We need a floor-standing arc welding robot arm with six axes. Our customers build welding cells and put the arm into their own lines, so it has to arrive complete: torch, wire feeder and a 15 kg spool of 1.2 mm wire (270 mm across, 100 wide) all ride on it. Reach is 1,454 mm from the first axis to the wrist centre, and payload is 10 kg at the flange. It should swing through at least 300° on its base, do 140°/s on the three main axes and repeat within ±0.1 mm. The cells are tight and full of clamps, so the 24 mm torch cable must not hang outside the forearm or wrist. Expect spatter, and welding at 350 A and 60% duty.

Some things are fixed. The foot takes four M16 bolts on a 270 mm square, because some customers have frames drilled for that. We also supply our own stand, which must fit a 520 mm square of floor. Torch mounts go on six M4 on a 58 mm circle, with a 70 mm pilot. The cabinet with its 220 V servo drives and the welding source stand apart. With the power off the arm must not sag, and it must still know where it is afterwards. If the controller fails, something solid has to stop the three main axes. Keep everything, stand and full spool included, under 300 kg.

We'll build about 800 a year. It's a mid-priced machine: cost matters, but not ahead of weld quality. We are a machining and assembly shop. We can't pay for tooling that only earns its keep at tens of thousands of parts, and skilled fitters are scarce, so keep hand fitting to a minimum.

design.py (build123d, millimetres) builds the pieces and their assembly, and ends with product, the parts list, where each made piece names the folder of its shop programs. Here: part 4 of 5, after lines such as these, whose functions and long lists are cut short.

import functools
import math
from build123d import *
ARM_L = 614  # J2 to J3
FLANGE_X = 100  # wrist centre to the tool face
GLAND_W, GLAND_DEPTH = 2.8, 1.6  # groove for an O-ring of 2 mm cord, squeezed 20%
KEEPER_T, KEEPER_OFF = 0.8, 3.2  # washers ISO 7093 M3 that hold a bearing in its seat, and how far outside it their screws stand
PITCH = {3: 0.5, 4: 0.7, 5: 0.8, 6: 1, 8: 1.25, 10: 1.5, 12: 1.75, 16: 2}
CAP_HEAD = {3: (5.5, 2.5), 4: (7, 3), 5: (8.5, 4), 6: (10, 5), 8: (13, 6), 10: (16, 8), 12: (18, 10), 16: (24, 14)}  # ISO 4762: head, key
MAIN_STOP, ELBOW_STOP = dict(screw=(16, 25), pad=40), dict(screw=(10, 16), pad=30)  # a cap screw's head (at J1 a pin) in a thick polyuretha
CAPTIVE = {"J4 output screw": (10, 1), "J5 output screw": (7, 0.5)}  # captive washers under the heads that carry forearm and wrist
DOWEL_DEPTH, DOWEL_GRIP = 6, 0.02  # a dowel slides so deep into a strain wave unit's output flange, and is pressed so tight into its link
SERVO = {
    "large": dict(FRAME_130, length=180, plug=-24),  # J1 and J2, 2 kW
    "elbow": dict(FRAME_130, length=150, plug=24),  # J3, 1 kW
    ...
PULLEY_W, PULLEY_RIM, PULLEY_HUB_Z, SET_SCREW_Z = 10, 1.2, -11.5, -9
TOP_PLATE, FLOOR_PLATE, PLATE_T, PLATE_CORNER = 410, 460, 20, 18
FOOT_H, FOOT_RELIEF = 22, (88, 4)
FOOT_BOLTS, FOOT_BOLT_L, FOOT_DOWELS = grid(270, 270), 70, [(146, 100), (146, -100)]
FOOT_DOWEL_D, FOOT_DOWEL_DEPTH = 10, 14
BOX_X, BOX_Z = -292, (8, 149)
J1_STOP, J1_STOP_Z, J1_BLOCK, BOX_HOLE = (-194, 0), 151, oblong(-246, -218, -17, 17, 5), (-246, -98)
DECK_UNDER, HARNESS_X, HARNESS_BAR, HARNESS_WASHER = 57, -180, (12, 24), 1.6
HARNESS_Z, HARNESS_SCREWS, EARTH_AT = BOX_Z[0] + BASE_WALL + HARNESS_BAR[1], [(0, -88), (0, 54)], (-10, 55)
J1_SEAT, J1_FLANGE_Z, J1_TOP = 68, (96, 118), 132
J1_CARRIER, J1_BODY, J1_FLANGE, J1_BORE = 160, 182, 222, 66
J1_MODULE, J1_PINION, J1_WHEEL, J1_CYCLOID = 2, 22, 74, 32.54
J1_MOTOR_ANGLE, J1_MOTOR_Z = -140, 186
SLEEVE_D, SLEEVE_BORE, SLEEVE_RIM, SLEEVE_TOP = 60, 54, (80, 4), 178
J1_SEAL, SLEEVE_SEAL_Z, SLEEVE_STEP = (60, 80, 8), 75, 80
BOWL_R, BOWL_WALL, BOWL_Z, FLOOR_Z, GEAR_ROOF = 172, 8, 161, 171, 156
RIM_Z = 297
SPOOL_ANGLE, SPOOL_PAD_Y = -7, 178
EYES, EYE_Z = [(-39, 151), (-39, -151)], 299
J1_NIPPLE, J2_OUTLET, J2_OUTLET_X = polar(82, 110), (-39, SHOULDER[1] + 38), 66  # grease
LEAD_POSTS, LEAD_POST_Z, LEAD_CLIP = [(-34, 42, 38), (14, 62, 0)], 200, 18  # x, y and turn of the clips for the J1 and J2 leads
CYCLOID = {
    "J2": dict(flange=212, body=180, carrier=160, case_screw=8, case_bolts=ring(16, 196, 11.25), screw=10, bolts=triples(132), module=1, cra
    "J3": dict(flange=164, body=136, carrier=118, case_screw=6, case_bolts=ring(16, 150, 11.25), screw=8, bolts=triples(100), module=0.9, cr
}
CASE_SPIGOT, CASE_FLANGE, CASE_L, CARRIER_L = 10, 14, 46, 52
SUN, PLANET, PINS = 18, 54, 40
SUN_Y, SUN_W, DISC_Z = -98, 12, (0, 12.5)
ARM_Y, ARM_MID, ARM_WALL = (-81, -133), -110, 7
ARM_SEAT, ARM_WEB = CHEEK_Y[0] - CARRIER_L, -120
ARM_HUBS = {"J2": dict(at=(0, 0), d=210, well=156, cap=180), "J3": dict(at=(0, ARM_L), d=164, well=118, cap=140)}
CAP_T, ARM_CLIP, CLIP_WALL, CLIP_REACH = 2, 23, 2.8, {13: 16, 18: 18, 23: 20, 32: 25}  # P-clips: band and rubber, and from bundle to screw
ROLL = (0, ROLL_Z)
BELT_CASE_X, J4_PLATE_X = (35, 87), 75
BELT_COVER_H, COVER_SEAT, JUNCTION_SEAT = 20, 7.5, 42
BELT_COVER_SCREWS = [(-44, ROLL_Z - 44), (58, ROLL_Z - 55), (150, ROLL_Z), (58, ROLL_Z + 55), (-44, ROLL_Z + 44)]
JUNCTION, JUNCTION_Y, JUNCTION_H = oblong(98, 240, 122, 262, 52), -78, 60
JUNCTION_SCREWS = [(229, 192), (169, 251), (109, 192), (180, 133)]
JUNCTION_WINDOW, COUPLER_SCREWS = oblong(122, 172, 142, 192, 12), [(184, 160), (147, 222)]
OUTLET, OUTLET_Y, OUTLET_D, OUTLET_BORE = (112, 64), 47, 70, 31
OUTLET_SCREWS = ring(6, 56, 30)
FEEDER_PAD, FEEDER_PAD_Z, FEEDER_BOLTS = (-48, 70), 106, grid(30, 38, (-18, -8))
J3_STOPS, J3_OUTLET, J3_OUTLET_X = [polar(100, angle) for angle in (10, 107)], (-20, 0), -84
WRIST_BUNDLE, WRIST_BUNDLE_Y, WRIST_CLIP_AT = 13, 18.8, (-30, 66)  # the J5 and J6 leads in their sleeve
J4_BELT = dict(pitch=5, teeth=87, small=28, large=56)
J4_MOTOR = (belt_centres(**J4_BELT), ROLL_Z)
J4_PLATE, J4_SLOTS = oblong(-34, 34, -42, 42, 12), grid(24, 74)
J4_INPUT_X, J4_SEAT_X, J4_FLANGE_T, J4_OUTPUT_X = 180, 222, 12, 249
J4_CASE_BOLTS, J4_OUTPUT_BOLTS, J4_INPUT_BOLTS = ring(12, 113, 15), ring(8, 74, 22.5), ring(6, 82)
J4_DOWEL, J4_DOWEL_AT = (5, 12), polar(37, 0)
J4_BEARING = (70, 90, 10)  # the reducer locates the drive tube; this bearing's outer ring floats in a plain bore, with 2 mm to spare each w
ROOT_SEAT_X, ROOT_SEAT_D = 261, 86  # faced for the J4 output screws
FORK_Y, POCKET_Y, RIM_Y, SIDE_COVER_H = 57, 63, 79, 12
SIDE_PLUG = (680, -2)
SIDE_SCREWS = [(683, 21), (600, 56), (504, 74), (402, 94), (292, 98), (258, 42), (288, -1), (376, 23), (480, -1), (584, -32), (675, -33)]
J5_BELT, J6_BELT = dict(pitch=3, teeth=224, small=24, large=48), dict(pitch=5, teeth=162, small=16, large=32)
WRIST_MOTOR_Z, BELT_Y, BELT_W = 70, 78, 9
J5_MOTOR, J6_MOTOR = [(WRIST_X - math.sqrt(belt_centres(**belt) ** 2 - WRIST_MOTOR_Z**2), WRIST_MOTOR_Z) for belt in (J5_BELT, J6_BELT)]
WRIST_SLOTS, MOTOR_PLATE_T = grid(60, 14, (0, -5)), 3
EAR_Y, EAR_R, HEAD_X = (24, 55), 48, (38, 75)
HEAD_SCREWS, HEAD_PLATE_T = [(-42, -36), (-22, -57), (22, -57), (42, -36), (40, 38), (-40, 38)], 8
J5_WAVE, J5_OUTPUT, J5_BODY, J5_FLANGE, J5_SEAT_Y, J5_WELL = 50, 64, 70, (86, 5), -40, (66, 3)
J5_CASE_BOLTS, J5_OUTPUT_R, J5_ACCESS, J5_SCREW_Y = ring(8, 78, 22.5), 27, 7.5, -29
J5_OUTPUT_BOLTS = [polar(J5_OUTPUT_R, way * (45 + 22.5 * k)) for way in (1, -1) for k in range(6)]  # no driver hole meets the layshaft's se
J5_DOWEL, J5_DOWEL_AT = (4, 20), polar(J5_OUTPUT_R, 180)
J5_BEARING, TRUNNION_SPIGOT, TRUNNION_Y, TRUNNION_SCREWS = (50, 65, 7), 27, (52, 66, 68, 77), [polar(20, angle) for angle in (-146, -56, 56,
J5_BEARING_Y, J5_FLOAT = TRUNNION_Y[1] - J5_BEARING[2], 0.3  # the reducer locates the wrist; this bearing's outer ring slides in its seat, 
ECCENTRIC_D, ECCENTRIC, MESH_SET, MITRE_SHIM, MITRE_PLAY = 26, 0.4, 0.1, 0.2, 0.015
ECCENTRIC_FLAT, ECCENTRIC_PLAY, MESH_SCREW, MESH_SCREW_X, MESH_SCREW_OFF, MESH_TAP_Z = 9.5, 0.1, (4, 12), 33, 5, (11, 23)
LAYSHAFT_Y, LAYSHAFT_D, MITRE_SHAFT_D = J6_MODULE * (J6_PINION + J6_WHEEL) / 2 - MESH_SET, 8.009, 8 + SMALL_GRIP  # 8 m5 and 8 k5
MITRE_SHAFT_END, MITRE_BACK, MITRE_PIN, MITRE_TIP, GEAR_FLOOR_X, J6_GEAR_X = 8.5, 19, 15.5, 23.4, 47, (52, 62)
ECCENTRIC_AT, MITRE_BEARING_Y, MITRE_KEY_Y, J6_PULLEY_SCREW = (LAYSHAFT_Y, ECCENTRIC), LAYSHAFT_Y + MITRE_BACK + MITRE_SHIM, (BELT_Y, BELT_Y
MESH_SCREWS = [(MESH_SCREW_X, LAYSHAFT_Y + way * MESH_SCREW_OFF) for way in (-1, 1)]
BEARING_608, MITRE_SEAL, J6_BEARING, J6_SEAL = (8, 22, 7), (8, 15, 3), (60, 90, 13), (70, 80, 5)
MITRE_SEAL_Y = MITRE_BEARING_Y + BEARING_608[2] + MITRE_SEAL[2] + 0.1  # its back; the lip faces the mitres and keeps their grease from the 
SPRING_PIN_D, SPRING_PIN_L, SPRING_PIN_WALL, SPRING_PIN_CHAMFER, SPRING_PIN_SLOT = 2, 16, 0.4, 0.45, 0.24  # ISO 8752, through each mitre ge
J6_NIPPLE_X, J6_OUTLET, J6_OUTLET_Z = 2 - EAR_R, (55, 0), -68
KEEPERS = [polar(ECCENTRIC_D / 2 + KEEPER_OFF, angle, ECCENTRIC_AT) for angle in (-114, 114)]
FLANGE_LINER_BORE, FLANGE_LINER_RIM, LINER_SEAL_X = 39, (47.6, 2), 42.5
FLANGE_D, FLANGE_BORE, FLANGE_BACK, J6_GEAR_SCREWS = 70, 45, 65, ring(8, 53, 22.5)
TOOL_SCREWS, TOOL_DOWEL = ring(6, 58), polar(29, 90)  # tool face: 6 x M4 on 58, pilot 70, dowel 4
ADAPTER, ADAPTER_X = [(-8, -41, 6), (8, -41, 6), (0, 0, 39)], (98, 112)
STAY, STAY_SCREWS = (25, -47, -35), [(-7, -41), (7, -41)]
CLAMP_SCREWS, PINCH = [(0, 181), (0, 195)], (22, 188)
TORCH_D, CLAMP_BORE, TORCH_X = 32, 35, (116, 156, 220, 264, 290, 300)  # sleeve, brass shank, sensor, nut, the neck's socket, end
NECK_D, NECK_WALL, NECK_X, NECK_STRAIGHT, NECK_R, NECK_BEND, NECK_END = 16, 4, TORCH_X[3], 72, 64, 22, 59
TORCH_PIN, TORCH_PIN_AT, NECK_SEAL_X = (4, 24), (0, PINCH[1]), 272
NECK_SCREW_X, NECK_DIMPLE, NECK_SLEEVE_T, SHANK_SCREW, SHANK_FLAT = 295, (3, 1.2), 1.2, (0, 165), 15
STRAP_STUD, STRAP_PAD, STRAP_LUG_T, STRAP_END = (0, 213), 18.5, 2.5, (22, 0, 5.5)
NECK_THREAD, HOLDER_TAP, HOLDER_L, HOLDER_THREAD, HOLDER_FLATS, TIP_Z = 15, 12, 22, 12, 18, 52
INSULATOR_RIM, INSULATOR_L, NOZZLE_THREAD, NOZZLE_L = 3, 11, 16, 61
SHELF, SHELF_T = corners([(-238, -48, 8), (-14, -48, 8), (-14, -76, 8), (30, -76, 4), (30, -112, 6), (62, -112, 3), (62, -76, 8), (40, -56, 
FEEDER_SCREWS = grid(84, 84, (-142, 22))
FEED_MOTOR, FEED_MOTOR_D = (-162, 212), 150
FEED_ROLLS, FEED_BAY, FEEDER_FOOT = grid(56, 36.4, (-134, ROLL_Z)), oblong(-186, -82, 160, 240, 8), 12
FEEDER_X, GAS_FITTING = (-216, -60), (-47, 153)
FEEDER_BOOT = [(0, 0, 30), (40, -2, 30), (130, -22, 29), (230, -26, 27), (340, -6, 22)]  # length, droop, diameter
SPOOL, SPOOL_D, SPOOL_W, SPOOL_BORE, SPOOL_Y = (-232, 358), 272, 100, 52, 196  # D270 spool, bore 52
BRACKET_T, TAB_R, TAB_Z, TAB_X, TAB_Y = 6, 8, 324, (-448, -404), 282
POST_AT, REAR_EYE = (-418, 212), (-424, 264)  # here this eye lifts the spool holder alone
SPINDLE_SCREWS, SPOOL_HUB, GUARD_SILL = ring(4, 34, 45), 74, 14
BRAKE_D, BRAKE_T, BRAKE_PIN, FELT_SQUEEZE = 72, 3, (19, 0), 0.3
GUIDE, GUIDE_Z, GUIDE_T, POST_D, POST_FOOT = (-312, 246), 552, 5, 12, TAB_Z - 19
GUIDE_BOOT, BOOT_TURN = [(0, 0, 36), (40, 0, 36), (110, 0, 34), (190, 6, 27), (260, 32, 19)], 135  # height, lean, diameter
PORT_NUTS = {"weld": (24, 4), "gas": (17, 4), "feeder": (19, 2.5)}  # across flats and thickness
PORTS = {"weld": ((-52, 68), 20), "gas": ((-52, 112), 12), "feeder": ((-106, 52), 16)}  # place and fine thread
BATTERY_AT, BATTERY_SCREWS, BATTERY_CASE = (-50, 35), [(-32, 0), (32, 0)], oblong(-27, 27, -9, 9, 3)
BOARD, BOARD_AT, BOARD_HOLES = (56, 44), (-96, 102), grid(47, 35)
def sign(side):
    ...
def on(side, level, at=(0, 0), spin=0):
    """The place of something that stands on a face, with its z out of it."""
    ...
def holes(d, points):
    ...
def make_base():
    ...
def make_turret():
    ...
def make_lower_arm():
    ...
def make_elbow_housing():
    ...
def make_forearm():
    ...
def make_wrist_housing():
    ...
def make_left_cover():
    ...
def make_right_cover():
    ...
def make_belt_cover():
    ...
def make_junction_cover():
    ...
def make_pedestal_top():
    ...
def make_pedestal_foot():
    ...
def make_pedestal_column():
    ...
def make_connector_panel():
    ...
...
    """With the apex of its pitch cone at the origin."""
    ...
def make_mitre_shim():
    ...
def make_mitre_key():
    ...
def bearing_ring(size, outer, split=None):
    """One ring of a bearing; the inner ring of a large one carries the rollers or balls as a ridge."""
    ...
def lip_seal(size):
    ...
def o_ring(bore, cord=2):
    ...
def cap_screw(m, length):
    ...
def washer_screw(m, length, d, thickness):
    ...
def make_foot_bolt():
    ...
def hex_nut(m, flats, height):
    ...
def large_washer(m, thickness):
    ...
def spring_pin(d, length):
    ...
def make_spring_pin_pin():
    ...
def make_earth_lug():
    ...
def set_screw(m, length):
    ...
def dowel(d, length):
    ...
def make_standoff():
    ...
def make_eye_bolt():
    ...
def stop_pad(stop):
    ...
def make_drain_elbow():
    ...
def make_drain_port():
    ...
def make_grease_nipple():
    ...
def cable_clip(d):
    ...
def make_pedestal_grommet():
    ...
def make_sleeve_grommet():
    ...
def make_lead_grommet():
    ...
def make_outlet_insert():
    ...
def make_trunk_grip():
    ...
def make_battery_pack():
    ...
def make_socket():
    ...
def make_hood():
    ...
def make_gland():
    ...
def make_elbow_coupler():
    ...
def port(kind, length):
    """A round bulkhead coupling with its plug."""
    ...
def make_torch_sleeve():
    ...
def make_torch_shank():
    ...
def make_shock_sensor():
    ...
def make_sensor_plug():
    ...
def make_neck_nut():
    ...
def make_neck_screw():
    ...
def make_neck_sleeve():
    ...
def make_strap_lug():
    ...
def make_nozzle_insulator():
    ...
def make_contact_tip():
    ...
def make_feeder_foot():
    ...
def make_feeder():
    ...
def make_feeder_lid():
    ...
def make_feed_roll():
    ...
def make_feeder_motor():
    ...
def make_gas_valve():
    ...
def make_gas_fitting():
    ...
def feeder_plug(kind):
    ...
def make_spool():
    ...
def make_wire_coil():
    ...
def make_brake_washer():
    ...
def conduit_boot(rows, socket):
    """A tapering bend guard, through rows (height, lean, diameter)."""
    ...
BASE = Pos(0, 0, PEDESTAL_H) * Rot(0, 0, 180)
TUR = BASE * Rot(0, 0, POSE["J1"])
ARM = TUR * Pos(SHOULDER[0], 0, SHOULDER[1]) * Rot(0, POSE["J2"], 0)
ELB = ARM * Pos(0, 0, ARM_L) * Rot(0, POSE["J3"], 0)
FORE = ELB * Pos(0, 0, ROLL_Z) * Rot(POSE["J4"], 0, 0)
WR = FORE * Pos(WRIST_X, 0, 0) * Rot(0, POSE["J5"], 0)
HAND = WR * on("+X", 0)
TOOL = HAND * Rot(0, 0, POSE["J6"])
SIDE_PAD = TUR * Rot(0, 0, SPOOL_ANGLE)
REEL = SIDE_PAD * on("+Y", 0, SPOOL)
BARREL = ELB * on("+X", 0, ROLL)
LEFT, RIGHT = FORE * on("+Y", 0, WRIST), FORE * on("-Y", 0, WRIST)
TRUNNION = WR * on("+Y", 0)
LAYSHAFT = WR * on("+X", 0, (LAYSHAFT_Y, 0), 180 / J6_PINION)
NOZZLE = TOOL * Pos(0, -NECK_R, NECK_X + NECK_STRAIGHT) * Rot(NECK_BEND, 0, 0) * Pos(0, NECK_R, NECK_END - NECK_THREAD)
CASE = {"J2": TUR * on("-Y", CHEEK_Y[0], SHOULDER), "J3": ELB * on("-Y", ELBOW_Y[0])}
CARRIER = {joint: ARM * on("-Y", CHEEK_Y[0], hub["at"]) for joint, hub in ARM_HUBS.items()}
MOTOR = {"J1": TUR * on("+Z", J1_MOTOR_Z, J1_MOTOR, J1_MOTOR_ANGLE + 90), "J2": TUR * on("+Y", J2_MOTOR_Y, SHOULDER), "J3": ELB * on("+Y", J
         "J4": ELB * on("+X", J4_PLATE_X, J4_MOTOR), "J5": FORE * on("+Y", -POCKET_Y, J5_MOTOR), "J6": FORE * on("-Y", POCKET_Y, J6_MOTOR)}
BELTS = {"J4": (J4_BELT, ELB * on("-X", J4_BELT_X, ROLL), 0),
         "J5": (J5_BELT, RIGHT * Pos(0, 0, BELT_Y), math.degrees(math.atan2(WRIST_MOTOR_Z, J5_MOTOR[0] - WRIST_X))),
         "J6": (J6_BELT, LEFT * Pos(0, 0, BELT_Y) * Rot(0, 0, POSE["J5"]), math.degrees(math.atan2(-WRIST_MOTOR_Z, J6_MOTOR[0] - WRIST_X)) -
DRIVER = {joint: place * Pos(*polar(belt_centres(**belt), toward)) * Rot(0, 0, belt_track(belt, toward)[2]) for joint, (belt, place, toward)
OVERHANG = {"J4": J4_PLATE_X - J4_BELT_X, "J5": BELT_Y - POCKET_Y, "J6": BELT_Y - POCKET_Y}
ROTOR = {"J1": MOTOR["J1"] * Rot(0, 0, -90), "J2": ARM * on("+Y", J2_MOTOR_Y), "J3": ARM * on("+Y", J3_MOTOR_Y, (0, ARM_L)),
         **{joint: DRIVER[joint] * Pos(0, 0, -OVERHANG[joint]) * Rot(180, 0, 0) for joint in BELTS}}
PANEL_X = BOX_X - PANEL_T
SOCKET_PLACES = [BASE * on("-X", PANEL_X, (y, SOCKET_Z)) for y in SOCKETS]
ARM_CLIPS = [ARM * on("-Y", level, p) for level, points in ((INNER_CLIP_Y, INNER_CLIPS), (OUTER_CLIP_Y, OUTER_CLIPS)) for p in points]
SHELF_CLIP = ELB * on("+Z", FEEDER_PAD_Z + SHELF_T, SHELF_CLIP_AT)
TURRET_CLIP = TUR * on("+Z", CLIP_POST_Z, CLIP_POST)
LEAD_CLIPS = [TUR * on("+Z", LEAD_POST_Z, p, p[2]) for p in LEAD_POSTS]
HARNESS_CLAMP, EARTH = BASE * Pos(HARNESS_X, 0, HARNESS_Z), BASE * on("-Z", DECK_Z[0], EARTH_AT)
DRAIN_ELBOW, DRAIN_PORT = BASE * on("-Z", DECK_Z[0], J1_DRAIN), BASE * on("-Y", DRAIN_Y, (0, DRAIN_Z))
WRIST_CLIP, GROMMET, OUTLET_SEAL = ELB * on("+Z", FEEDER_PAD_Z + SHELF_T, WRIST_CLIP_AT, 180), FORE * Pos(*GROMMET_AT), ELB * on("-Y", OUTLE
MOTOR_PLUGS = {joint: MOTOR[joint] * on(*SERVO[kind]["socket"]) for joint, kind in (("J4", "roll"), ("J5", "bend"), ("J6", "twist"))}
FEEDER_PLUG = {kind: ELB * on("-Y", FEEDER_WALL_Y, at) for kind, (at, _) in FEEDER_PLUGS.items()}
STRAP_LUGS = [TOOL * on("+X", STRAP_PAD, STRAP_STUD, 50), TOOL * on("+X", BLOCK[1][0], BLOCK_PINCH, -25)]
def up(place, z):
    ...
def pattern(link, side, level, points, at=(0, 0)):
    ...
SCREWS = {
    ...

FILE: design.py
    "J4 plate screw": (4, 12, "elbow", pattern(ELB, "-X", J4_PLATE_X - MOTOR_PLATE_T, J4_SLOTS, J4_MOTOR)),
    "J5 plate screw": (4, 10, "forearm", pattern(FORE, "-Y", -POCKET_Y - MOTOR_PLATE_T, WRIST_SLOTS, J5_MOTOR)),
    "J6 plate screw": (4, 10, "forearm", pattern(FORE, "+Y", POCKET_Y + MOTOR_PLATE_T, WRIST_SLOTS, J6_MOTOR)),
    "Belt cover screw": (4, 16, "elbow", pattern(ELB, "-X", BELT_CASE_X[0] - COVER_SEAT, BELT_COVER_SCREWS)),
    "Junction screw": (5, 50, "elbow", pattern(ELB, "-Y", JUNCTION_Y - JUNCTION_SEAT, JUNCTION_SCREWS)),
    "Coupler screw": (4, 10, "elbow", pattern(ELB, "-Y", JUNCTION_Y - 4, COUPLER_SCREWS)),
    "Outlet screw": (4, 10, "elbow", pattern(ELB, "+Y", OUTLET_Y + 4, OUTLET_SCREWS, OUTLET)),
    "Shelf screw": (8, 20, "elbow", pattern(ELB, "+Z", FEEDER_PAD_Z + SHELF_T, FEEDER_BOLTS)),
    "Feeder screw": (6, 12, "elbow", pattern(ELB, "-Z", FEEDER_PAD_Z, FEEDER_SCREWS)),
    "Wrist clip screw": (6, 8, "elbow", [up(WRIST_CLIP, 2)]),
    "Shelf clip screw": (6, 8, "elbow", [up(SHELF_CLIP, 2)]),
    "J4 output screw": (5, 20, "forearm", pattern(FORE, "+X", ROOT_SEAT_X, J4_OUTPUT_BOLTS)),
    "Left cover screw": (4, 16, "forearm", pattern(FORE, "+Y", RIM_Y + COVER_SEAT, SIDE_SCREWS)),
    "Right cover screw": (4, 16, "forearm", pattern(FORE, "-Y", -RIM_Y - COVER_SEAT, SIDE_SCREWS)),
    "J5 case screw": (3, 10, "forearm", pattern(RIGHT, "+Z", POCKET_Y + J5_FLANGE[1], J5_CASE_BOLTS)),
    "J5 output screw": (3, 20, "wrist", pattern(WR, "+Y", J5_SCREW_Y, J5_OUTPUT_BOLTS)),
    "Trunnion screw": (4, 20, "wrist", pattern(TRUNNION, "+Z", TRUNNION_Y[1], TRUNNION_SCREWS)),
    "Keeper screw": (3, 6, "wrist", pattern(WR, "+X", GEAR_FLOOR_X + KEEPER_T, KEEPERS)),
    "Head screw": (4, 12, "wrist", pattern(HAND, "+Z", HEAD_X[1] + HEAD_PLATE_T - 4.5, HEAD_SCREWS)),
    "J6 gear screw": (3, 20, "flange", pattern(TOOL, "-Z", J6_GEAR_X[0], J6_GEAR_SCREWS)),
    "Tool screw": (4, 20, "flange", pattern(TOOL, "+Z", ADAPTER_X[1], TOOL_SCREWS)),
    "Stay screw": (5, 25, "flange", pattern(TOOL, "-Z", ADAPTER_X[0], STAY_SCREWS)),
    "Clamp screw": (5, 16, "flange", pattern(TOOL, "-Y", STAY[1] + 5, CLAMP_SCREWS)),
    "Pinch screw": (5, 30, "flange", [TOOL * on("+X", 15, PINCH)]),
    "Block screw": (6, 25, "flange", [up(STRAP_LUGS[1], STRAP_LUG_T)]),
    "Strap screw": (6, 12, "flange", [up(STRAP_LUGS[0], STRAP_LUG_T)]),
    "Shank screw": (4, 10, "flange", [TOOL * on("+X", SHANK_FLAT, SHANK_SCREW)]),
}


def screws(name):
    m, length, _, places = SCREWS[name]
    return copies(washer_screw(m, length, *CAPTIVE[name]) if name in CAPTIVE else cap_screw(m, length), places)


def copies(piece, places):
    return [place * piece for place in places]


if __name__ == "__main__":
    large, j2, j3 = SERVO["large"], CYCLOID["J2"], CYCLOID["J3"]
    turret_motors = [MOTOR["J1"], MOTOR["J2"]]
    cranks = {joint: [CARRIER[joint] * Pos(*p) * Rot(0, 0, 180 / PLANET) for p in crank_places(unit)] for joint, unit in CYCLOID.items()}
    set_screws = [DRIVER["J4"] * on("+X", 10.5, (0, SET_SCREW_Z)), *(DRIVER[joint] * on("+X", 7.5, (0, SET_SCREW_Z)) for joint in ("J5", "J6"))]
    pulley_screws = [BELTS[joint][1] * on("+X", 11.5, (0, z)) for joint, z in (("J5", 0), ("J6", J6_PULLEY_SCREW))]
    mitres = [up(TRUNNION, LAYSHAFT_Y), LAYSHAFT]
    mitre_bearings = [up(TRUNNION, y) for y in (MITRE_BEARING_Y, TRUNNION_Y[3] - BEARING_608[2])]
    layshaft_bearings = [up(LAYSHAFT, x) for x in (MITRE_BACK, GEAR_FLOOR_X - BEARING_608[2])]
    stop_pads = [BASE * on("+Z", J1_STOP_Z, J1_STOP), *SCREWS["J2 stop screw"][3]]
    keepers = [up(place, -KEEPER_T) for place in SCREWS["Keeper screw"][3]]
    grease_plugs = [TUR * on("-X", J2_OUTLET_X, J2_OUTLET), ELB * on("-X", J3_OUTLET_X, J3_OUTLET), WR * on("-Z", J6_OUTLET_Z + 1, J6_OUTLET)]
    felt = up(REEL, SPOOL_Y + SPOOL_HUB - FELT_SQUEEZE)
    nipples = [TUR * on("+Z", FLOOR_Z, J1_NIPPLE), *(ARM * on("-Y", ARM_WEB + 1, hub["at"]) for hub in ARM_HUBS.values()), WR * on("-X", J6_NIPPLE_X, (LAYSHAFT_Y, 0))]
    neck_screw = TOOL * on("+Y", NECK_D / 2 - NECK_DIMPLE[1] - 0.18 * NECK_DIMPLE[0] + 8, (0, NECK_SCREW_X))
    cover_plugs = [FORE * on(side, sign(side) * (RIM_Y + SIDE_COVER_H - 2), SIDE_PLUG) for side in ("+Y", "-Y")]
    guide = SIDE_PAD * on("+Z", GUIDE_Z + GUIDE_T, GUIDE, BOOT_TURN)
    inlet, feed_shaft, gas_inlet = ELB * on("-X", FEEDER_X[0] - 12, ROLL, 90), ELB * on("+Y", 0, FEED_ROLLS[0]), ELB * on("+Y", 74, GAS_FITTING)

    assembly = Compound(children=[
        Location() * make_pedestal_foot(),  # Pedestal foot-1
        Pos(0, 0, PLATE_T) * make_pedestal_column(),  # Pedestal column-1
        BASE * make_pedestal_top(),  # Pedestal top-1
        BASE * make_pedestal_grommet(),  # Pedestal grommet-1
        *copies(dowel(FOOT_DOWEL_D, 24), pattern(BASE, "+Z", -12, FOOT_DOWELS)),  # Foot dowel
        *copies(make_foot_bolt(), pattern(BASE, "+Z", FOOT_H - 4, FOOT_BOLTS)),  # Foot bolt
        BASE * make_base(),  # Base-1
        BASE * Pos(*J1_STOP) * make_stop_pin(),  # Stop pin-1
        BASE * Pos(*J1_STOP, BOX_Z[1]) * make_stop_gasket(),  # Stop gasket-1
        BASE * make_connector_panel(),  # Connector panel-1
        *copies(make_socket(), SOCKET_PLACES),  # Socket
        *copies(make_hood(), SOCKET_PLACES),  # Hood
        *copies(make_gland(), SOCKET_PLACES),  # Gland
        BASE * on("-X", PANEL_X, PORTS["weld"][0]) * port("weld", 100),  # Welding socket-1
        BASE * on("-X", PANEL_X, PORTS["gas"][0]) * port("gas", 30),  # Gas coupling-1
        BASE * on("-X", PANEL_X, PORTS["feeder"][0]) * port("feeder", 44),  # Feeder socket-1
        BASE * on("+X", BOX_X, PORTS["weld"][0]) * hex_nut(PORTS["weld"][1], *PORT_NUTS["weld"]),  # Welding socket nut-1
        BASE * on("+X", BOX_X, PORTS["gas"][0]) * hex_nut(PORTS["gas"][1], *PORT_NUTS["gas"]),  # Gas coupling nut-1
        BASE * on("+X", BOX_X, PORTS["feeder"][0]) * hex_nut(PORTS["feeder"][1], *PORT_NUTS["feeder"]),  # Feeder socket nut-1
        *copies(make_harness_clamp(), [HARNESS_CLAMP, HARNESS_CLAMP * Rot(0, 180, 0)]),  # Harness clamp

        *copies(large_washer(6, HARNESS_WASHER), pattern(HARNESS_CLAMP, "+Z", HARNESS_BAR[1], HARNESS_SCREWS)),  # Harness washer
        *copies(set_screw(12, 8), pattern(BASE, "+Z", BOX_Z[1], HARNESS_SCREWS, (HARNESS_X, 0))),  # Access plug
        DRAIN_ELBOW * make_drain_elbow(),  # Drain elbow-1
        DRAIN_PORT * make_drain_port(),  # Drain port-1
        EARTH * make_earth_lug(),  # Earth lug-1
        *copies(make_standoff(), pattern(BASE, "+X", BOX_X, BOARD_HOLES, BOARD_AT)),  # Standoff
        BASE * on("+X", BOX_X + 8, BOARD_AT) * make_battery_board(),  # Battery board-1
        BASE * on("+X", PANEL_X, BATTERY_AT) * make_battery_pack(),  # Battery pack-1
        BASE * make_cable_sleeve(),  # Cable sleeve-1
        up(BASE, SLEEVE_SEAL_Z) * o_ring(J1_BORE - 3),  # Sleeve sealing ring-1
        up(BASE, SLEEVE_TOP) * make_sleeve_grommet(),  # Sleeve grommet-1
        BASE * make_j1_carrier(),  # J1 carrier-1
        *copies(cycloid_disc(J1_CARRIER, J1_BORE + 4, []), [up(BASE, J1_FLANGE_Z[0] + z) for z in DISC_Z]),  # J1 disc
        TUR * make_j1_case(),  # J1 case-1
        TUR * Rot(0, 0, J1_MOTOR_ANGLE + 180 / J1_WHEEL) * make_j1_centre_gear(),  # J1 centre gear-1
        up(TUR, J1_FLANGE_Z[1] + 5) * o_ring(J1_BODY - 3),  # J1 sealing ring-1
        TUR * on("-Z", GEAR_ROOF + J1_SEAL[2]) * lip_seal(J1_SEAL),  # J1 seal-1
        TUR * make_turret(),  # Turret-1
        up(TUR, RIM_Z) * make_turret_lid(),  # Turret lid-1
        *copies(make_eye_bolt(), [TUR * on("+Z", EYE_Z, EYES[0], -40), SIDE_PAD * on("+Z", TAB_Z, REAR_EYE, -10), TUR * on("+Z", EYE_Z, EYES[1])]),  # Eye bolt
        *copies(stop_pad(MAIN_STOP), stop_pads),  # Stop pad
        *copies(stop_pad(ELBOW_STOP), SCREWS["J3 stop screw"][3]),  # Elbow stop pad
        *copies(make_grease_nipple(), nipples),  # Grease nipple
        *copies(set_screw(8, 8), grease_plugs),  # Grease plug
        *copies(o_ring(large["pilot"]), [up(MOTOR[joint], -GLAND_DEPTH / 2) for joint in ("J1", "J2", "J3")]),  # Motor sealing ring
        *copies(cable_clip(LEAD_CLIP), LEAD_CLIPS),  # Lead clip
        TURRET_CLIP * cable_clip(32),  # Turret clip-1
        *copies(servo_case(large), turret_motors),  # Large motor
        *copies(servo_stator(large), turret_motors),  # Large stator
        *copies(servo_brake(large), turret_motors),  # Large brake
        *copies(servo_encoder(large), turret_motors),  # Large encoder
        *copies(servo_rotor(large), [ROTOR["J1"], ROTOR["J2"]]),  # Large rotor
        ROTOR["J1"] * make_j1_pinion(),  # J1 pinion-1
        ROTOR["J2"] * make_j2_pinion(),  # J2 pinion-1
        CASE["J2"] * cycloid_case(j2),  # J2 case-1
        up(CASE["J2"], -CASE_SPIGOT / 2) * o_ring(j2["body"] - 3),  # J2 sealing ring-1
        CARRIER["J2"] * cycloid_carrier(j2),  # J2 carrier-1
        *copies(cycloid_disc(j2["carrier"], j2["bore"], holes(j2["crank"] + 1, crank_places(j2))), [up(CARRIER["J2"], z) for z in DISC_Z]),  # J2 disc
        *copies(cycloid_crank(j2), cranks["J2"]),  # J2 crank
        ARM * make_lower_arm(),  # Lower arm-1
        ARM * on("-Y", ARM_Y[1]) * make_shoulder_cap(),  # Shoulder cap-1
        ARM * on("-Y", ARM_Y[1], (0, ARM_L)) * make_elbow_cap(),  # Elbow cap-1
        *copies(cable_clip(ARM_CLIP), ARM_CLIPS),  # Arm clip
        CASE["J3"] * cycloid_case(j3),  # J3 case-1
        up(CASE["J3"], -CASE_SPIGOT / 2) * o_ring(j3["body"] - 3),  # J3 sealing ring-1
        CARRIER["J3"] * cycloid_carrier(j3),  # J3 carrier-1
        *copies(cycloid_disc(j3["carrier"], j3["bore"], holes(j3["crank"] + 1, crank_places(j3))), [up(CARRIER["J3"], z) for z in DISC_Z]),  # J3 disc
        *copies(cycloid_crank(j3), cranks["J3"]),  # J3 crank
        ELB * make_elbow_housing(),  # Elbow housing-1
        MOTOR["J3"] * servo_case(SERVO["elbow"]),  # J3 motor-1
        MOTOR["J3"] * servo_stator(SERVO["elbow"]),  # J3 stator-1
        MOTOR["J3"] * servo_brake(SERVO["elbow"]),  # J3 brake-1
        MOTOR["J3"] * servo_encoder(SERVO["elbow"]),  # J3 encoder-1
        ROTOR["J3"] * servo_rotor(SERVO["elbow"]),  # J3 rotor-1
        ROTOR["J3"] * make_j3_pinion(),  # J3 pinion-1
        ELB * on("-Y", JUNCTION_Y) * make_elbow_coupler(),  # Elbow coupler-1
        ELB * on("-Y", JUNCTION_Y) * make_junction_cover(),  # Junction cover-1
        ELB * on("-Y", JUNCTION_Y) * make_trunk_grip(),  # Trunk grip-1
        ELB * on("-X", BELT_CASE_X[0]) * make_belt_cover(),  # Belt cover-1
        BARREL * make_liner_bush(),  # Liner bush-1
        ELB * on("+Y", OUTLET_Y, OUTLET) * make_cable_outlet(),  # Cable outlet-1
        OUTLET_SEAL * make_outlet_insert(),  # Outlet insert-1
        WRIST_CLIP * cable_clip(WRIST_BUNDLE),  # Wrist clip-1
        SHELF_CLIP * cable_clip(ARM_CLIP),  # Shelf clip-1
        GROMMET * make_lead_grommet(),  # Lead grommet-1
        *copies(make_motor_plug(), MOTOR_PLUGS.values()),  # Motor plug
        MOTOR["J4"] * servo_case(SERVO["roll"]),  # J4 motor-1
        MOTOR["J4"] * servo_stator(SERVO["roll"]),  # J4 stator-1
        MOTOR["J4"] * servo_brake(SERVO["roll"]),  # J4 brake-1
        MOTOR["J4"] * servo_encoder(SERVO["roll"]),  # J4 encoder-1
        ROTOR["J4"] * servo_rotor(SERVO["roll"], -OVERHANG["J4"] - SET_SCREW_Z),  # J4 rotor-1
        ELB * on("-X", J4_PLATE_X, J4_MOTOR) * make_j4_motor_plate(),  # J4 motor plate-1
        DRIVER["J4"] * timing_pulley(5, J4_BELT["small"], 14, 26, PULLEY_HUB_Z, SET_SCREW_Z),  # J4 motor pulley-1
        BELTS["J4"][1] * timing_belt(J4_BELT, BELTS["J4"][2]),  # J4 belt-1
        BARREL * make_j4_pulley(),  # J4 pulley-1
        BARREL * make_drive_tube(),  # Drive tube-1
        up(BARREL, J4_PLATE_X) * bearing_ring(J4_BEARING, True),  # J4 bearing outer-1
        up(BARREL, J4_PLATE_X) * bearing_ring(J4_BEARING, False),  # J4 bearing inner-1
        BARREL * make_j4_wave_generator(),  # J4 wave generator-1
        BARREL * make_j4_case(),  # J4 case-1
        FORE * on("+X", 0) * make_j4_output(),  # J4 flexspline-1
        FORE * on("+X", J4_OUTPUT_X - DOWEL_DEPTH, J4_DOWEL_AT) * dowel(*J4_DOWEL),  # J4 dowel-1
        FORE * on("+X", 0) * make_bore_liner(),  # Bore liner-1
        FORE * make_forearm(),  # Forearm-1
        FORE * on("+Y", RIM_Y) * make_left_cover(),  # Left cover-1
        FORE * on("-Y", -RIM_Y) * make_right_cover(),  # Right cover-1
        *copies(set_screw(6, 8), cover_plugs),  # Cover plug
        MOTOR["J5"] * servo_case(SERVO["bend"]),  # J5 motor-1
        MOTOR["J5"] * servo_stator(SERVO["bend"]),  # J5 stator-1
        MOTOR["J5"] * servo_brake(SERVO["bend"]),  # J5 brake-1
        MOTOR["J5"] * servo_encoder(SERVO["bend"]),  # J5 encoder-1
        ROTOR["J5"] * servo_rotor(SERVO["bend"], -OVERHANG["J5"] - SET_SCREW_Z),  # J5 rotor-1
        MOTOR["J6"] * servo_case(SERVO["twist"]),  # J6 motor-1
        MOTOR["J6"] * servo_stator(SERVO["twist"]),  # J6 stator-1
        MOTOR["J6"] * servo_brake(SERVO["twist"]),  # J6 brake-1
        MOTOR["J6"] * servo_encoder(SERVO["twist"]),  # J6 encoder-1
        ROTOR["J6"] * servo_rotor(SERVO["twist"], -OVERHANG["J6"] - SET_SCREW_Z),  # J6 rotor-1
        *copies(make_wrist_motor_plate(), [FORE * on("-Y", -POCKET_Y, J5_MOTOR), FORE * on("-Y", POCKET_Y + MOTOR_PLATE_T, J6_MOTOR)]),  # Wrist motor plate
        DRIVER["J5"] * timing_pulley(3, J5_BELT["small"], 8, 18, PULLEY_HUB_Z, SET_SCREW_Z),  # Wrist motor pulley-1
        DRIVER["J6"] * timing_pulley(5, J6_BELT["small"], 8, 18, PULLEY_HUB_Z, SET_SCREW_Z),  # J6 motor pulley-1
        BELTS["J5"][1] * timing_pulley(3, J5_BELT["large"], 8, 14, -8, 0, 4),  # Wrist pulley-1
        BELTS["J6"][1] * timing_pulley(5, J6_BELT["large"], 8, 12.4, TRUNNION_Y[3] - BELT_Y, J6_PULLEY_SCREW, 4),  # J6 pulley-1
        *copies(set_screw(3, 4), set_screws),  # Set screw
        *copies(set_screw(4, 8), pulley_screws),  # Pulley screw
        BELTS["J5"][1] * timing_belt(J5_BELT, BELTS["J5"][2]),  # J5 belt-1
        BELTS["J6"][1] * timing_belt(J6_BELT, BELTS["J6"][2]),  # J6 belt-1
        RIGHT * make_j5_case(),  # J5 case-1
        RIGHT * make_j5_wave_generator(),  # J5 wave generator-1
        WR * on("-Y", 0) * make_j5_output(),  # J5 flexspline-1
        WR * on("+Y", J5_SEAT_Y - DOWEL_DEPTH, J5_DOWEL_AT) * dowel(*J5_DOWEL),  # J5 dowel-1
        up(LEFT, J5_BEARING_Y) * bearing_ring(J5_BEARING, True),  # J5 bearing outer-1
        up(LEFT, J5_BEARING_Y) * bearing_ring(J5_BEARING, False),  # J5 bearing inner-1
        WR * make_wrist_housing(),  # Wrist housing-1
        TRUNNION * make_trunnion(),  # Trunnion-1
        TRUNNION * on("-Z", MITRE_SEAL_Y) * lip_seal(MITRE_SEAL),  # Mitre seal-1
        TRUNNION * make_mitre_shaft(),  # Mitre shaft-1
        *copies(bearing_ring(BEARING_608, True, 12.5), mitre_bearings),  # Mitre bearing outer
        *copies(bearing_ring(BEARING_608, False, 12.5), mitre_bearings),  # Mitre bearing inner
        *copies(make_mitre_gear(), mitres),  # Mitre gear
        *copies(make_spring_pin_pin(), [place * on("+X", SPRING_PIN_L / 2, (0, MITRE_PIN)) for place in mitres]),  # Mitre pin
        up(mitres[0], MITRE_BACK) * make_mitre_shim(),  # Mitre shim-1
        TRUNNION * make_mitre_key(),  # Mitre key-1
        HAND * Pos(*ECCENTRIC_AT) * make_layshaft_sleeve(),  # Layshaft sleeve-1
        *copies(set_screw(*MESH_SCREW), pattern(WR, "+Z", ECCENTRIC + ECCENTRIC_FLAT + MESH_SCREW[1], MESH_SCREWS)),  # Mesh screw
        LAYSHAFT * make_layshaft(),  # Layshaft-1
        up(LAYSHAFT, MITRE_BACK + BEARING_608[2]) * make_layshaft_spacer(),  # Layshaft spacer-1
        *copies(bearing_ring(BEARING_608, True, 12.5), layshaft_bearings),  # Layshaft bearing outer
        *copies(bearing_ring(BEARING_608, False, 12.5), layshaft_bearings),  # Layshaft bearing inner
        *copies(large_washer(3, KEEPER_T), keepers),  # Keeper washer
        up(HAND, J6_GEAR_X[1]) * bearing_ring(J6_BEARING, True),  # J6 bearing outer-1
        up(TOOL, J6_GEAR_X[1]) * bearing_ring(J6_BEARING, False),  # J6 bearing inner-1
        HAND * make_head_plate(),  # Head plate-1
        HAND * on("-Z", HEAD_X[1] + HEAD_PLATE_T) * lip_seal(J6_SEAL),  # J6 seal-1
        TOOL * make_j6_gear(),  # J6 gear-1
        TOOL * make_tool_flange(),  # Tool flange-1
        TOOL * make_flange_liner(),  # Flange liner-1
        up(TOOL, LINER_SEAL_X) * o_ring(FLANGE_BORE - 3, 1.5),  # Liner sealing ring-1
        TOOL * on("+Z", FLANGE_X - 6, TOOL_DOWEL) * dowel(4, 12),  # Tool dowel-1
        TOOL * make_torch_adapter(),  # Torch adapter-1
        TOOL * make_torch_stay(),  # Torch stay-1
        TOOL * make_torch_clamp(),  # Torch clamp-1
        TOOL * make_torch_bush(),  # Torch bush-1
        TOOL * make_torch_sleeve(),  # Torch sleeve-1
        TOOL * make_torch_shank(),  # Torch shank-1
        TOOL * make_shock_sensor(),  # Shock sensor-1
        TOOL * on("-Z", TORCH_X[2] + 8, (-4, 37)) * make_sensor_plug(),  # Sensor plug-1
        TOOL * make_neck_nut(),  # Neck nut-1
        up(TOOL, NECK_X) * make_torch_neck(),  # Torch neck-1
        up(TOOL, NECK_X) * make_neck_sleeve(),  # Neck sleeve-1
        up(TOOL, NECK_SEAL_X) * o_ring(NECK_D - 0.5, 1.5),  # Neck sealing ring-1
        neck_screw * make_neck_screw(),  # Neck screw-1
        TOOL * on("+Y", STAY[2] + 0.1, TORCH_PIN_AT) * dowel(*TORCH_PIN),  # Torch pin-1
        *copies(make_strap_lug(), STRAP_LUGS),  # Strap lug
        TOOL * make_current_block(),  # Current block-1
        NOZZLE * make_gas_diffuser(),  # Gas diffuser-1
        up(NOZZLE, TIP_Z) * make_contact_tip(),  # Contact tip-1
        up(NOZZLE, HOLDER_L) * make_nozzle_insulator(),  # Nozzle insulator-1
        up(NOZZLE, HOLDER_L + INSULATOR_RIM) * make_gas_nozzle(),  # Gas nozzle-1
        up(ELB, FEEDER_PAD_Z) * make_feeder_shelf(),  # Feeder shelf-1
        ELB * make_feeder_foot(),  # Feeder foot-1
        ELB * make_feeder(),  # Feeder-1
        ELB * make_feeder_lid(),  # Feeder lid-1
        ELB * on("+Y", 0, FEED_MOTOR) * make_feeder_motor(),  # Feeder motor-1
        feed_shaft * make_feed_roll(),  # Feed roll-1
        ELB * make_gas_valve(),  # Gas valve-1
        gas_inlet * make_gas_fitting(),  # Gas fitting-1
        FEEDER_PLUG["weld"] * feeder_plug("weld"),  # Feeder current plug-1
        FEEDER_PLUG["feeder"] * feeder_plug("feeder"),  # Feeder control plug-1
        inlet * conduit_boot(FEEDER_BOOT, 20),  # Feeder boot-1
        SIDE_PAD * make_spool_bracket(),  # Spool bracket-1
        up(REEL, SPOOL_PAD_Y + BRACKET_T) * make_spool_guard(),  # Spool guard-1
        REEL * make_spool_spindle(),  # Spool spindle-1
        up(REEL, SPOOL_Y) * make_spool(),  # Spool-1
        up(REEL, SPOOL_Y) * make_wire_coil(),  # Wire coil-1
        REEL * on("+Z", SPOOL_Y + SPOOL_HUB - 11, BRAKE_PIN) * spring_pin(4, 16),  # Brake pin-1
        felt * make_brake_washer(),  # Brake washer-1
        up(felt, BRAKE_T) * make_brake_plate(),  # Brake plate-1
        up(felt, 2 * BRAKE_T) * make_spool_nut(),  # Spool nut-1
        SIDE_PAD * Pos(*POST_AT) * make_guide_post(),  # Guide post-1
        up(SIDE_PAD, GUIDE_Z) * make_guide_plate(),  # Guide plate-1
        guide * make_guide_bush(),  # Guide bush-1
        *copies(hex_nut(12, 18, 10.8), [guide * on("-Z", -GUIDE_T), *pattern(SIDE_PAD, "-Z", TAB_Z - BRACKET_T, [POST_AT, REAR_EYE])]),  # Guide nut
        up(guide, 18) * conduit_boot(GUIDE_BOOT, 17.4),  # Guide boot-1
        *screws("J1 carrier screw"),  # J1 carrier screw
        *screws("Panel screw"),  # Panel screw
        *screws("Harness screw"),  # Harness screw
        *screws("Earth screw"),  # Earth screw
        *screws("J2 stop screw"),  # J2 stop screw
        *screws("J3 stop screw"),  # J3 stop screw
        *screws("Socket screw"),  # Socket screw
        *screws("Board screw"),  # Board screw
        *screws("J1 case screw"),  # J1 case screw
        *screws("J1 motor screw"),  # J1 motor screw
        *screws("J2 motor screw"),  # J2 motor screw
        *screws("J3 motor screw"),  # J3 motor screw
        *screws("J1 pinion screw"),  # J1 pinion screw
        *screws("J2 pinion screw"),  # J2 pinion screw
        *screws("J3 pinion screw"),  # J3 pinion screw
        *screws("J2 case screw"),  # J2 case screw
        *screws("J3 case screw"),  # J3 case screw
        *screws("J2 carrier screw"),  # J2 carrier screw
        *screws("J3 carrier screw"),  # J3 carrier screw
        *screws("Cap screw"),  # Cap screw
        *screws("Arm clip screw"),  # Arm clip screw
        *screws("Turret clip screw"),  # Turret clip screw
        *screws("Lid screw"),  # Lid screw
        *screws("Bracket screw"),  # Bracket screw
        *screws("Spindle screw"),  # Spindle screw
        *screws("Guide screw"),  # Guide screw
        *screws("J4 case screw"),  # J4 case screw
        *screws("Drive tube screw"),  # Drive tube screw
        *screws("J4 pulley screw"),  # J4 pulley screw
        *screws("J4 motor screw"),  # J4 motor screw
        *screws("J5 motor screw"),  # J5 motor screw
        *screws("J6 motor screw"),  # J6 motor screw
        *screws("J4 plate screw"),  # J4 plate screw
        *screws("J5 plate screw"),  # J5 plate screw
        *screws("J6 plate screw"),  # J6 plate screw
        *screws("Belt cover screw"),  # Belt cover screw
        *screws("Junction screw"),  # Junction screw
        *screws("Coupler screw"),  # Coupler screw
        *screws("Outlet screw"),  # Outlet screw
        *screws("Shelf screw"),  # Shelf screw
        *screws("Feeder screw"),  # Feeder screw
        *screws("J4 output screw"),  # J4 output screw
        *screws("Left cover screw"),  # Left cover screw
        *screws("Right cover screw"),  # Right cover screw
        *screws("J5 case screw"),  # J5 case screw
        *screws("J5 output screw"),  # J5 output screw
        *screws("Trunnion screw"),  # Trunnion screw
        *screws("Keeper screw"),  # Keeper screw
        *screws("Head screw"),  # Head screw
        *screws("J6 gear screw"),  # J6 gear screw
        *screws("Tool screw"),  # Tool screw
        *screws("Stay screw"),  # Stay screw
        *screws("Clamp screw"),  # Clamp screw
        *screws("Pinch screw"),  # Pinch screw
        *screws("Block screw"),  # Block screw
        *screws("Strap screw"),  # Strap screw
        *screws("Shank screw"),  # Shank screw
        *screws("Battery screw"),  # Battery screw
        *screws("Wrist clip screw"),  # Wrist clip screw
        *screws("Shelf clip screw"),  # Shelf clip screw
    ])

    # ------------------------------------------------------------ pieces
    BLUE, BLACK, IRON, CAST_AL, STEEL, AL, GEAR_STEEL, ACETAL = "#0a5cf5 paint", "black paint", "ductile iron", "aluminium A356", "mild steel S235", "aluminium 6061-T6", "case-hardening steel 16MnCr5", "acetal (POM)"

    def thread(d, start, end, male=False, pitch=None):
        return {"male": male, "d": d, "pitch": pitch or PITCH[d], "from": list(start), "to": list(end)}

    def threads(d, points, a, b, **kind):
        return [thread(d, (*p, a), (*p, b), **kind) for p in points]

    def axial(d, a, b, **kind):
        return threads(d, [(0, 0)], a, b, **kind)

    made = {
        "Pedestal foot": (STEEL, BLACK), "Pedestal column": (STEEL, BLACK), "Pedestal top": (STEEL, BLACK),
        "Base": (IRON, BLUE), "Turret": (IRON, BLUE), "Lower arm": (IRON, BLUE),
        "Elbow housing": (CAST_AL, BLUE), "Forearm": (CAST_AL, BLUE), "Wrist housing": (CAST_AL, BLUE),
        "Left cover": (CAST_AL, BLUE), "Right cover": (CAST_AL, BLUE), "Belt cover": (CAST_AL, BLUE), "Junction cover": (CAST_AL, BLUE),
        "Connector panel": (STEEL, BLUE), "Turret lid": (STEEL, "dark grey paint"), "Shoulder cap": (STEEL, BLACK), "Elbow cap": (STEEL, BLACK),
        "J4 motor plate": (STEEL, "zinc steel"), "Wrist motor plate": (STEEL, "zinc steel"), "Feeder shelf": (STEEL, "zinc steel"),
        "Spool bracket": (STEEL, BLACK), "Guide plate": (STEEL, "dark grey paint"),
        "J1 pinion": (GEAR_STEEL, "steel"), "J2 pinion": (GEAR_STEEL, "steel"), "J3 pinion": (GEAR_STEEL, "steel"), "Layshaft": (GEAR_STEEL, "steel"), "J6 gear": (GEAR_STEEL, "steel"),
        "Cable sleeve": ("steel C45", "blackened steel"), "Trunnion": ("steel C45", "blackened steel"), "Mitre shaft": ("alloy steel 42CrMo4", "steel"), "Layshaft spacer": ("steel C45", "steel"), "Layshaft sleeve": ("steel C45", "steel"),
        "Drive tube": ("aluminium 7075-T6", "aluminium"), "J4 pulley": (AL, "aluminium"), "Bore liner": (AL, "aluminium"), "Cable outlet": (ACETAL, "black plastic"),
        "Tool flange": ("alloy steel 42CrMo4", "nickel"), "Head plate": (AL, "#1c2230 paint"),
        "Torch adapter": (AL, "aluminium"), "Torch stay": (AL, "aluminium"), "Torch clamp": (AL, "aluminium"), "Current block": ("brass C360", "brass"),
        "Torch neck": ("copper", "copper"), "Gas diffuser": ("brass C360", "brass"), "Gas nozzle": ("copper", "nickel"),
        "Spool guard": ("PC", "clear"), "Spool spindle": (ACETAL, "black plastic"), "Spool nut": (ACETAL, "black plastic"),
        "Liner bush": (ACETAL, "black plastic"), "Flange liner": (ACETAL, "black plastic"), "Torch bush": ("phenolic laminate", "black plastic"), "Harness clamp": (ACETAL, "black plastic"),
        "Stop pin": ("structural steel S355", "blackened steel"), "Stop gasket": ("silicone", "#0a3fb5 plastic"),
        "Brake plate": (STEEL, "zinc steel"), "Guide post": ("alloy steel 42CrMo4", "zinc steel"), "Guide bush": (ACETAL, "white plastic"), "Battery board": ("FR4", "green plastic"),
    }
    pieces = {name: {"folder": name.lower().replace(" ", "_"), "material": material, "finish": finish} for name, (material, finish) in made.items()}

    def buy(unit, *parts):
        pieces.update({name: {"bought": unit, "material": material, "finish": finish, "grams": grams} for name, material, finish, grams in parts})

    def buy_servo(name, rating, *grams):
        parts = (("motor", "aluminium", BLACK), ("stator", "copper", "copper"), ("rotor", "steel", "steel"), ("brake", "steel", BLACK), ("encoder", "aluminium", "#1b1b1d paint"))
        buy(f"AC servo motor 220 V {rating}, with keyed shaft, shaft seal, 24 V spring brake and 17-bit absolute encoder", *((f"{name} {part}", material, finish, g) for (part, material, finish), g in zip(parts, grams)))

    buy_servo("Large", "2 kW, 6.4 N m, 130 frame, brake holding 9 N m", 1650, 3300, 1650, 1300, 300)
    buy_servo("J3", "1 kW, 3.3 N m, 130 frame", 1200, 2100, 1200, 1000, 300)
    buy_servo("J4", "400 W, 1.27 N m, 60 frame", 340, 660, 340, 290, 70)
    buy_servo("J5", "100 W, 0.32 N m, 40 frame", 110, 140, 100, 220, 40)
    buy_servo("J6", "100 W, 0.32 N m, 40 frame, planetary gearbox 5 to 1, 3 arcmin", 240, 140, 120, 220, 40)
    buy("cycloidal reducer, hollow, size 50, 32.54 to 1, 490 N m, with main bearings", ("J1 case", "alloy steel", "grey steel", 6200), ("J1 carrier", "alloy steel", "steel", 4900), ("J1 disc", "bearing steel", "bright steel", 950), ("J1 centre gear", "alloy steel", "steel", 1400))
    buy("cycloidal reducer, two-stage, size 80, 121 to 1, 784 N m, with main bearings", ("J2 case", "alloy steel", BLUE, 3700), ("J2 carrier", "alloy steel", "steel", 4300), ("J2 disc", "bearing steel", "bright steel", 1100), ("J2 crank", "alloy steel", "steel", 200))
    buy("cycloidal reducer, two-stage, size 42, 121 to 1, 412 N m, with main bearings", ("J3 case", "alloy steel", BLUE, 2300), ("J3 carrier", "alloy steel", "steel", 2400), ("J3 disc", "bearing steel", "bright steel", 620), ("J3 crank", "alloy steel", "steel", 125))
    buy("strain wave reducer, sealed hollow unit 32, bore 58, 50 to 1, 76 N m, with crossed roller bearing", ("J4 case", "alloy steel", "grey steel", 800), ("J4 flexspline", "alloy steel", "bright steel", 1050), ("J4 wave generator", "bearing steel", "steel", 800))
    buy("strain wave reducer, sealed flat unit 20, 50 to 1, 25 N m, with crossed roller bearing", ("J5 case", "alloy steel", "grey steel", 260), ("J5 flexspline", "alloy steel", "bright steel", 380), ("J5 wave generator", "bearing steel", "steel", 160))
    for name, unit, grams in (("J4", "thin section bearing 70 x 90 x 10, 6814-2RS", 70), ("J5", "thin section bearing 50 x 65 x 7, 6810-2RS", 26), ("J6", "crossed roller bearing 60 x 90 x 13, 24.3 kN", 150)):
        buy(unit, *((f"{name} bearing {which}", "bearing steel", "ground steel", grams) for which in ("outer", "inner")))
    buy("sealed ball bearing 8 x 22 x 7, 608-2RS", ("Mitre bearing outer", "bearing steel", "ground steel", 9), ("Mitre bearing inner", "bearing steel", "ground steel", 3))
    for name, bore in (("J1", J1_BODY - 3), ("J2", j2["body"] - 3), ("J3", j3["body"] - 3), ("Sleeve", J1_BORE - 3), ("Motor", large["pilot"])):
        pieces[f"{name} sealing ring"] = {"bought": f"ORING {bore}x2", "material": "rubber NBR"}
    pieces["Liner sealing ring"] = {"bought": f"ORING {FLANGE_BORE - 3}x1.5", "material": "rubber NBR"}
    pieces["Neck sealing ring"] = {"bought": f"ORING {NECK_D - 0.5}x1.5", "material": "rubber FKM"}
    ports = {"Welding socket": "weld", "Gas coupling": "gas", "Feeder socket": "feeder"}
    for name, kind in ports.items():
        buy(f"thin panel nut M{PORTS[kind][1]}x1, hexagon {PORT_NUTS[kind][0]}, {PORT_NUTS[kind][1]} thick", (f"{name} nut", "brass", "nickel", 1.2 * PORT_NUTS[kind][1]))
    buy("ring cable lug M5 for 4 mm2", ("Earth lug", "copper", "tin", 2))
    buy("taper screw plug DIN906 M8x1, hexagon socket 4", ("Grease plug", "steel", "zinc steel", 2))
    buy("large washer ISO7093 M3, 9 x 0.8", ("Keeper washer", "steel", "zinc steel", 0.4))
    buy("large washer ISO7093 M6, 18 x 1.6", ("Harness washer", "steel", "zinc steel", 2.8))
    buy("slotted spring pin ISO 8752 2 x 16, heavy duty, 2.82 kN", ("Mitre pin", "spring steel", "blackened steel", 0.236))
    buy("slotted spring pin ISO 8752 4 x 16, heavy duty", ("Brake pin", "spring steel", "blackened steel", 1))
    buy("MIG nozzle insulator, M12 x 1 inside, M16 x 1 outside, glass-filled phenolic", ("Nozzle insulator", "bakelite", "grey plastic", 2))
    for name, (belt, _, _) in BELTS.items():
        buy(f"timing belt HTD {belt['pitch']}M, 9 wide, endless, {belt['pitch'] * belt['teeth']} long", (f"{name} belt", "rubber", "black rubber", 15))
        pieces[f"{name} belt"]["flexible"] = True
    buy("timing pulley HTD 5M, 28 teeth, 9 mm belt, bore 14 with keyway", ("J4 motor pulley", "aluminium", "aluminium", 50))
    buy("timing pulley HTD 3M, 24 teeth, 9 mm belt, bore 8 with keyway", ("Wrist motor pulley", "aluminium", "aluminium", 14))
    buy("timing pulley HTD 3M, 48 teeth, 9 mm belt, bore 8 with keyway", ("Wrist pulley", "aluminium", "aluminium", 50))
    buy("timing pulley HTD 5M, 16 teeth, 9 mm belt, bore 8 with keyway", ("J6 motor pulley", "aluminium", "aluminium", 15))
    buy("timing pulley HTD 5M, 32 teeth, 9 mm belt, stepped bore 8 with keyway", ("J6 pulley", "aluminium", "aluminium", 48))
    buy("mitre gear, module 1.25, 18 teeth, case hardened and lapped as a pair, bore 8", ("Mitre gear", "alloy steel", "blackened steel", 16))
    buy("precision shim ring 8 x 12 x 0.2", ("Mitre shim", "steel", "steel", 0.1))
    buy("parallel key DIN 6885 B 3 x 3 x 6", ("Mitre key", "steel", "steel", 0.4))
    buy("single-lip shaft seal 60 x 80 x 8, nbr", ("J1 seal", "rubber NBR", "black rubber", 38))
    buy("rotary shaft seal 8 x 15 x 3, nbr", ("Mitre seal", "rubber NBR", "black rubber", 1))
    buy("rotary shaft seal 70 x 80 x 5, nbr", ("J6 seal", "rubber NBR", "black rubber", 9))
    buy("heavy-duty connector size 16 B, 500 V, modular, 6 poles 40 A and 20 poles 16 A, keyed, with two levers, hood and M32 gland", ("Socket", "aluminium", "#9a9ca0 paint", 260), ("Hood", "aluminium", "#85878b paint", 330), ("Gland", "brass", "nickel", 90))
    buy("modular bulkhead connector with plugs, keyed, 24 poles 16 A and 24 poles 5 A", ("Elbow coupler", "PC", "grey plastic", 130))
    buy("welding cable socket with plug 50-70, insulated, 400 A", ("Welding socket", "brass", "black plastic", 210))
    buy("bulkhead push-in gas coupling 6 mm, M12 x 1", ("Gas coupling", "brass", "nickel", 30))
    buy("circular connector with plug, 10 poles, 5 A, M16 x 1", ("Feeder socket", "brass", "nickel", 45))
    buy("lithium battery pack 3.6 V, 2 x ER14505 with PTC fuse, in closed panel-mount case with plug", ("Battery pack", "ABS", "black plastic", 55))
    buy("hexagon standoff M3 x 8, male and female", ("Standoff", "brass", "brass", 2))
    buy("eye bolt DIN 580 M12", ("Eye bolt", "steel", "zinc steel", 180))
    buy("polyurethane buffer cap 95 Shore A, 24 inside, 40 x 19", ("Stop pad", "rubber", "#0a3fb5 plastic", 20))
    buy("polyurethane buffer cap 95 Shore A, 16 inside, 30 x 13", ("Elbow stop pad", "rubber", "#0a3fb5 plastic", 9))
    buy("taper screw plug DIN906 M12x1.5, hexagon socket 6", ("Access plug", "steel", BLUE, 6))
    buy("push-in swivel elbow M8 x 1 for 8 mm tube", ("Drain elbow", "brass", "nickel", 20))
    buy("push-in bulkhead fitting M12 x 1 for 8 mm tube, with cap", ("Drain port", "brass", "nickel", 28))
    buy("servo motor plug, keyed, for power, brake and encoder, 10 A", ("Motor plug", "PA6", "black plastic", 8))
    buy("split cable grommet for 22 hole, 4 x 5 mm", ("Lead grommet", "rubber", "black rubber", 5))
    buy("split multi-hole cable insert for 31 bore, 8 cables", ("Outlet insert", "rubber", "black rubber", 7))
    buy("split strain relief grommet block 39 x 19 x 46, for cables of 12 and 10 mm", ("Trunk grip", "rubber", "black rubber", 32))
    buy("insulating dowel 4 x 24, glass-epoxy", ("Torch pin", "phenolic laminate", "green plastic", 0.6))
    buy("silicone-coated glass fibre insulating sleeve, 16 bore, 1.2 wall, 250 C", ("Neck sleeve", "silicone", "black rubber", 7))
    buy("tube cable lug M6 for 50 mm2", ("Strap lug", "copper", "tin", 12))
    buy("socket cap screw M4 x 8 with pointed dog, hexagon socket 3", ("Neck screw", "steel", "zinc steel", 1.5))
    buy("grease nipple DIN 71412 M6", ("Grease nipple", "steel", "zinc steel", 3))
    buy("push-on grommet strip, U edging for 20 mm plate, 610 long", ("Pedestal grommet", "rubber NBR", "black rubber", 54))
    buy("push-on end grommet for 60 tube", ("Sleeve grommet", "rubber", "black rubber", 11))
    for name, d, grams in (("Turret clip", 32, 22), ("Arm clip", ARM_CLIP, 16), ("Shelf clip", ARM_CLIP, 16), ("Lead clip", LEAD_CLIP, 13), ("Wrist clip", WRIST_BUNDLE, 11)):
        buy(f"rubber-lined P-clip {d}", (name, "steel", "zinc steel", grams))
    buy("MIG torch body 350 A with shock sensor", ("Torch sleeve", "PA6", "black plastic", 60), ("Torch shank", "brass", "brass", 330), ("Shock sensor", "stainless steel", "bright steel", 320), ("Sensor plug", "PA6", "black plastic", 12), ("Neck nut", "PA6-GF30", "black plastic", 25))
    buy("contact tip M6 for 1.2 mm wire", ("Contact tip", "copper", "copper", 13))
    buy("four-roll MIG feed unit with gear motor 24 V 80 W and gas solenoid", ("Feeder", "aluminium", "aluminium", 1750), ("Feeder foot", "PA6-GF30", "black plastic", 320), ("Feeder lid", "PC", "clear", 30), ("Feeder motor", "steel", "zinc steel", 2000), ("Feed roll", "tool steel", "steel", 100), ("Gas valve", "PA6", "#17332b plastic", 160), ("Gas fitting", "brass", "brass", 50), ("Feeder boot", "rubber", "black rubber", 140),
        ("Feeder current plug", "brass", "black plastic", 120), ("Feeder control plug", "brass", "nickel", 30))
    buy("welding wire 1.2 mm on D270 spool, 15 kg", ("Spool", "PS", "black plastic", 700), ("Wire coil", "steel", "copper", 15000))
    buy("felt friction washer 25 x 72 x 3", ("Brake washer", "felt", "dark grey felt", 4))
    buy("wire conduit bend guard", ("Guide boot", "rubber", "black rubber", 110))
    standard = {"Foot bolt": f"ISO4017 M16x{FOOT_BOLT_L}", "Foot dowel": "ISO2338 10x24", "Tool dowel": "ISO2338 4x12", "J4 dowel": "ISO2338 5x12", "J5 dowel": "ISO2338 4x20",
                "Mesh screw": "ISO4026 M4x12", "Pulley screw": "ISO4026 M4x8", "Set screw": "ISO4026 M3x4", "Cover plug": "ISO4026 M6x8", "Guide nut": "ISO4032 M12",
                **{f"Layshaft bearing {which}": "BEARING 608" for which in ("outer", "inner")},
                **{name: f"ISO4762 M{m}x{length}" for name, (m, length, _, _) in SCREWS.items()}}
    pieces.update({name: {"bought": size} for name, size in standard.items()})
    for name, (d, thickness) in CAPTIVE.items():
        m, length, _, _ = SCREWS[name]
        buy(f"socket cap screw M{m} x {length}, class 12.9, with captive washer {d} x {thickness}, hexagon socket {CAP_HEAD[m][1]}", (name, "alloy steel", BLUE, m * m / 5))
        pieces[name]["threads"] = axial(m, 0, thickness - length, male=True)
    pieces["Foot bolt"]["finish"] = "blackened steel"
    for name in ("J2 case screw", "J3 case screw", "Left cover screw", "Right cover screw"):  # painted with the arm
        pieces[name]["finish"] = BLUE
    for name in ("Outlet screw", "Tool screw", "Pinch screw", "Block screw", "Strap screw", "Shank screw"):
        pieces[name]["finish"] = "zinc steel"

    neck_end = [(up(TOOL, NECK_X).inverse() * up(NOZZLE, z)).position for z in (0, NECK_THREAD)]
    shaft_end = axial(6, -large["shaft_l"], 16 - large["shaft_l"])
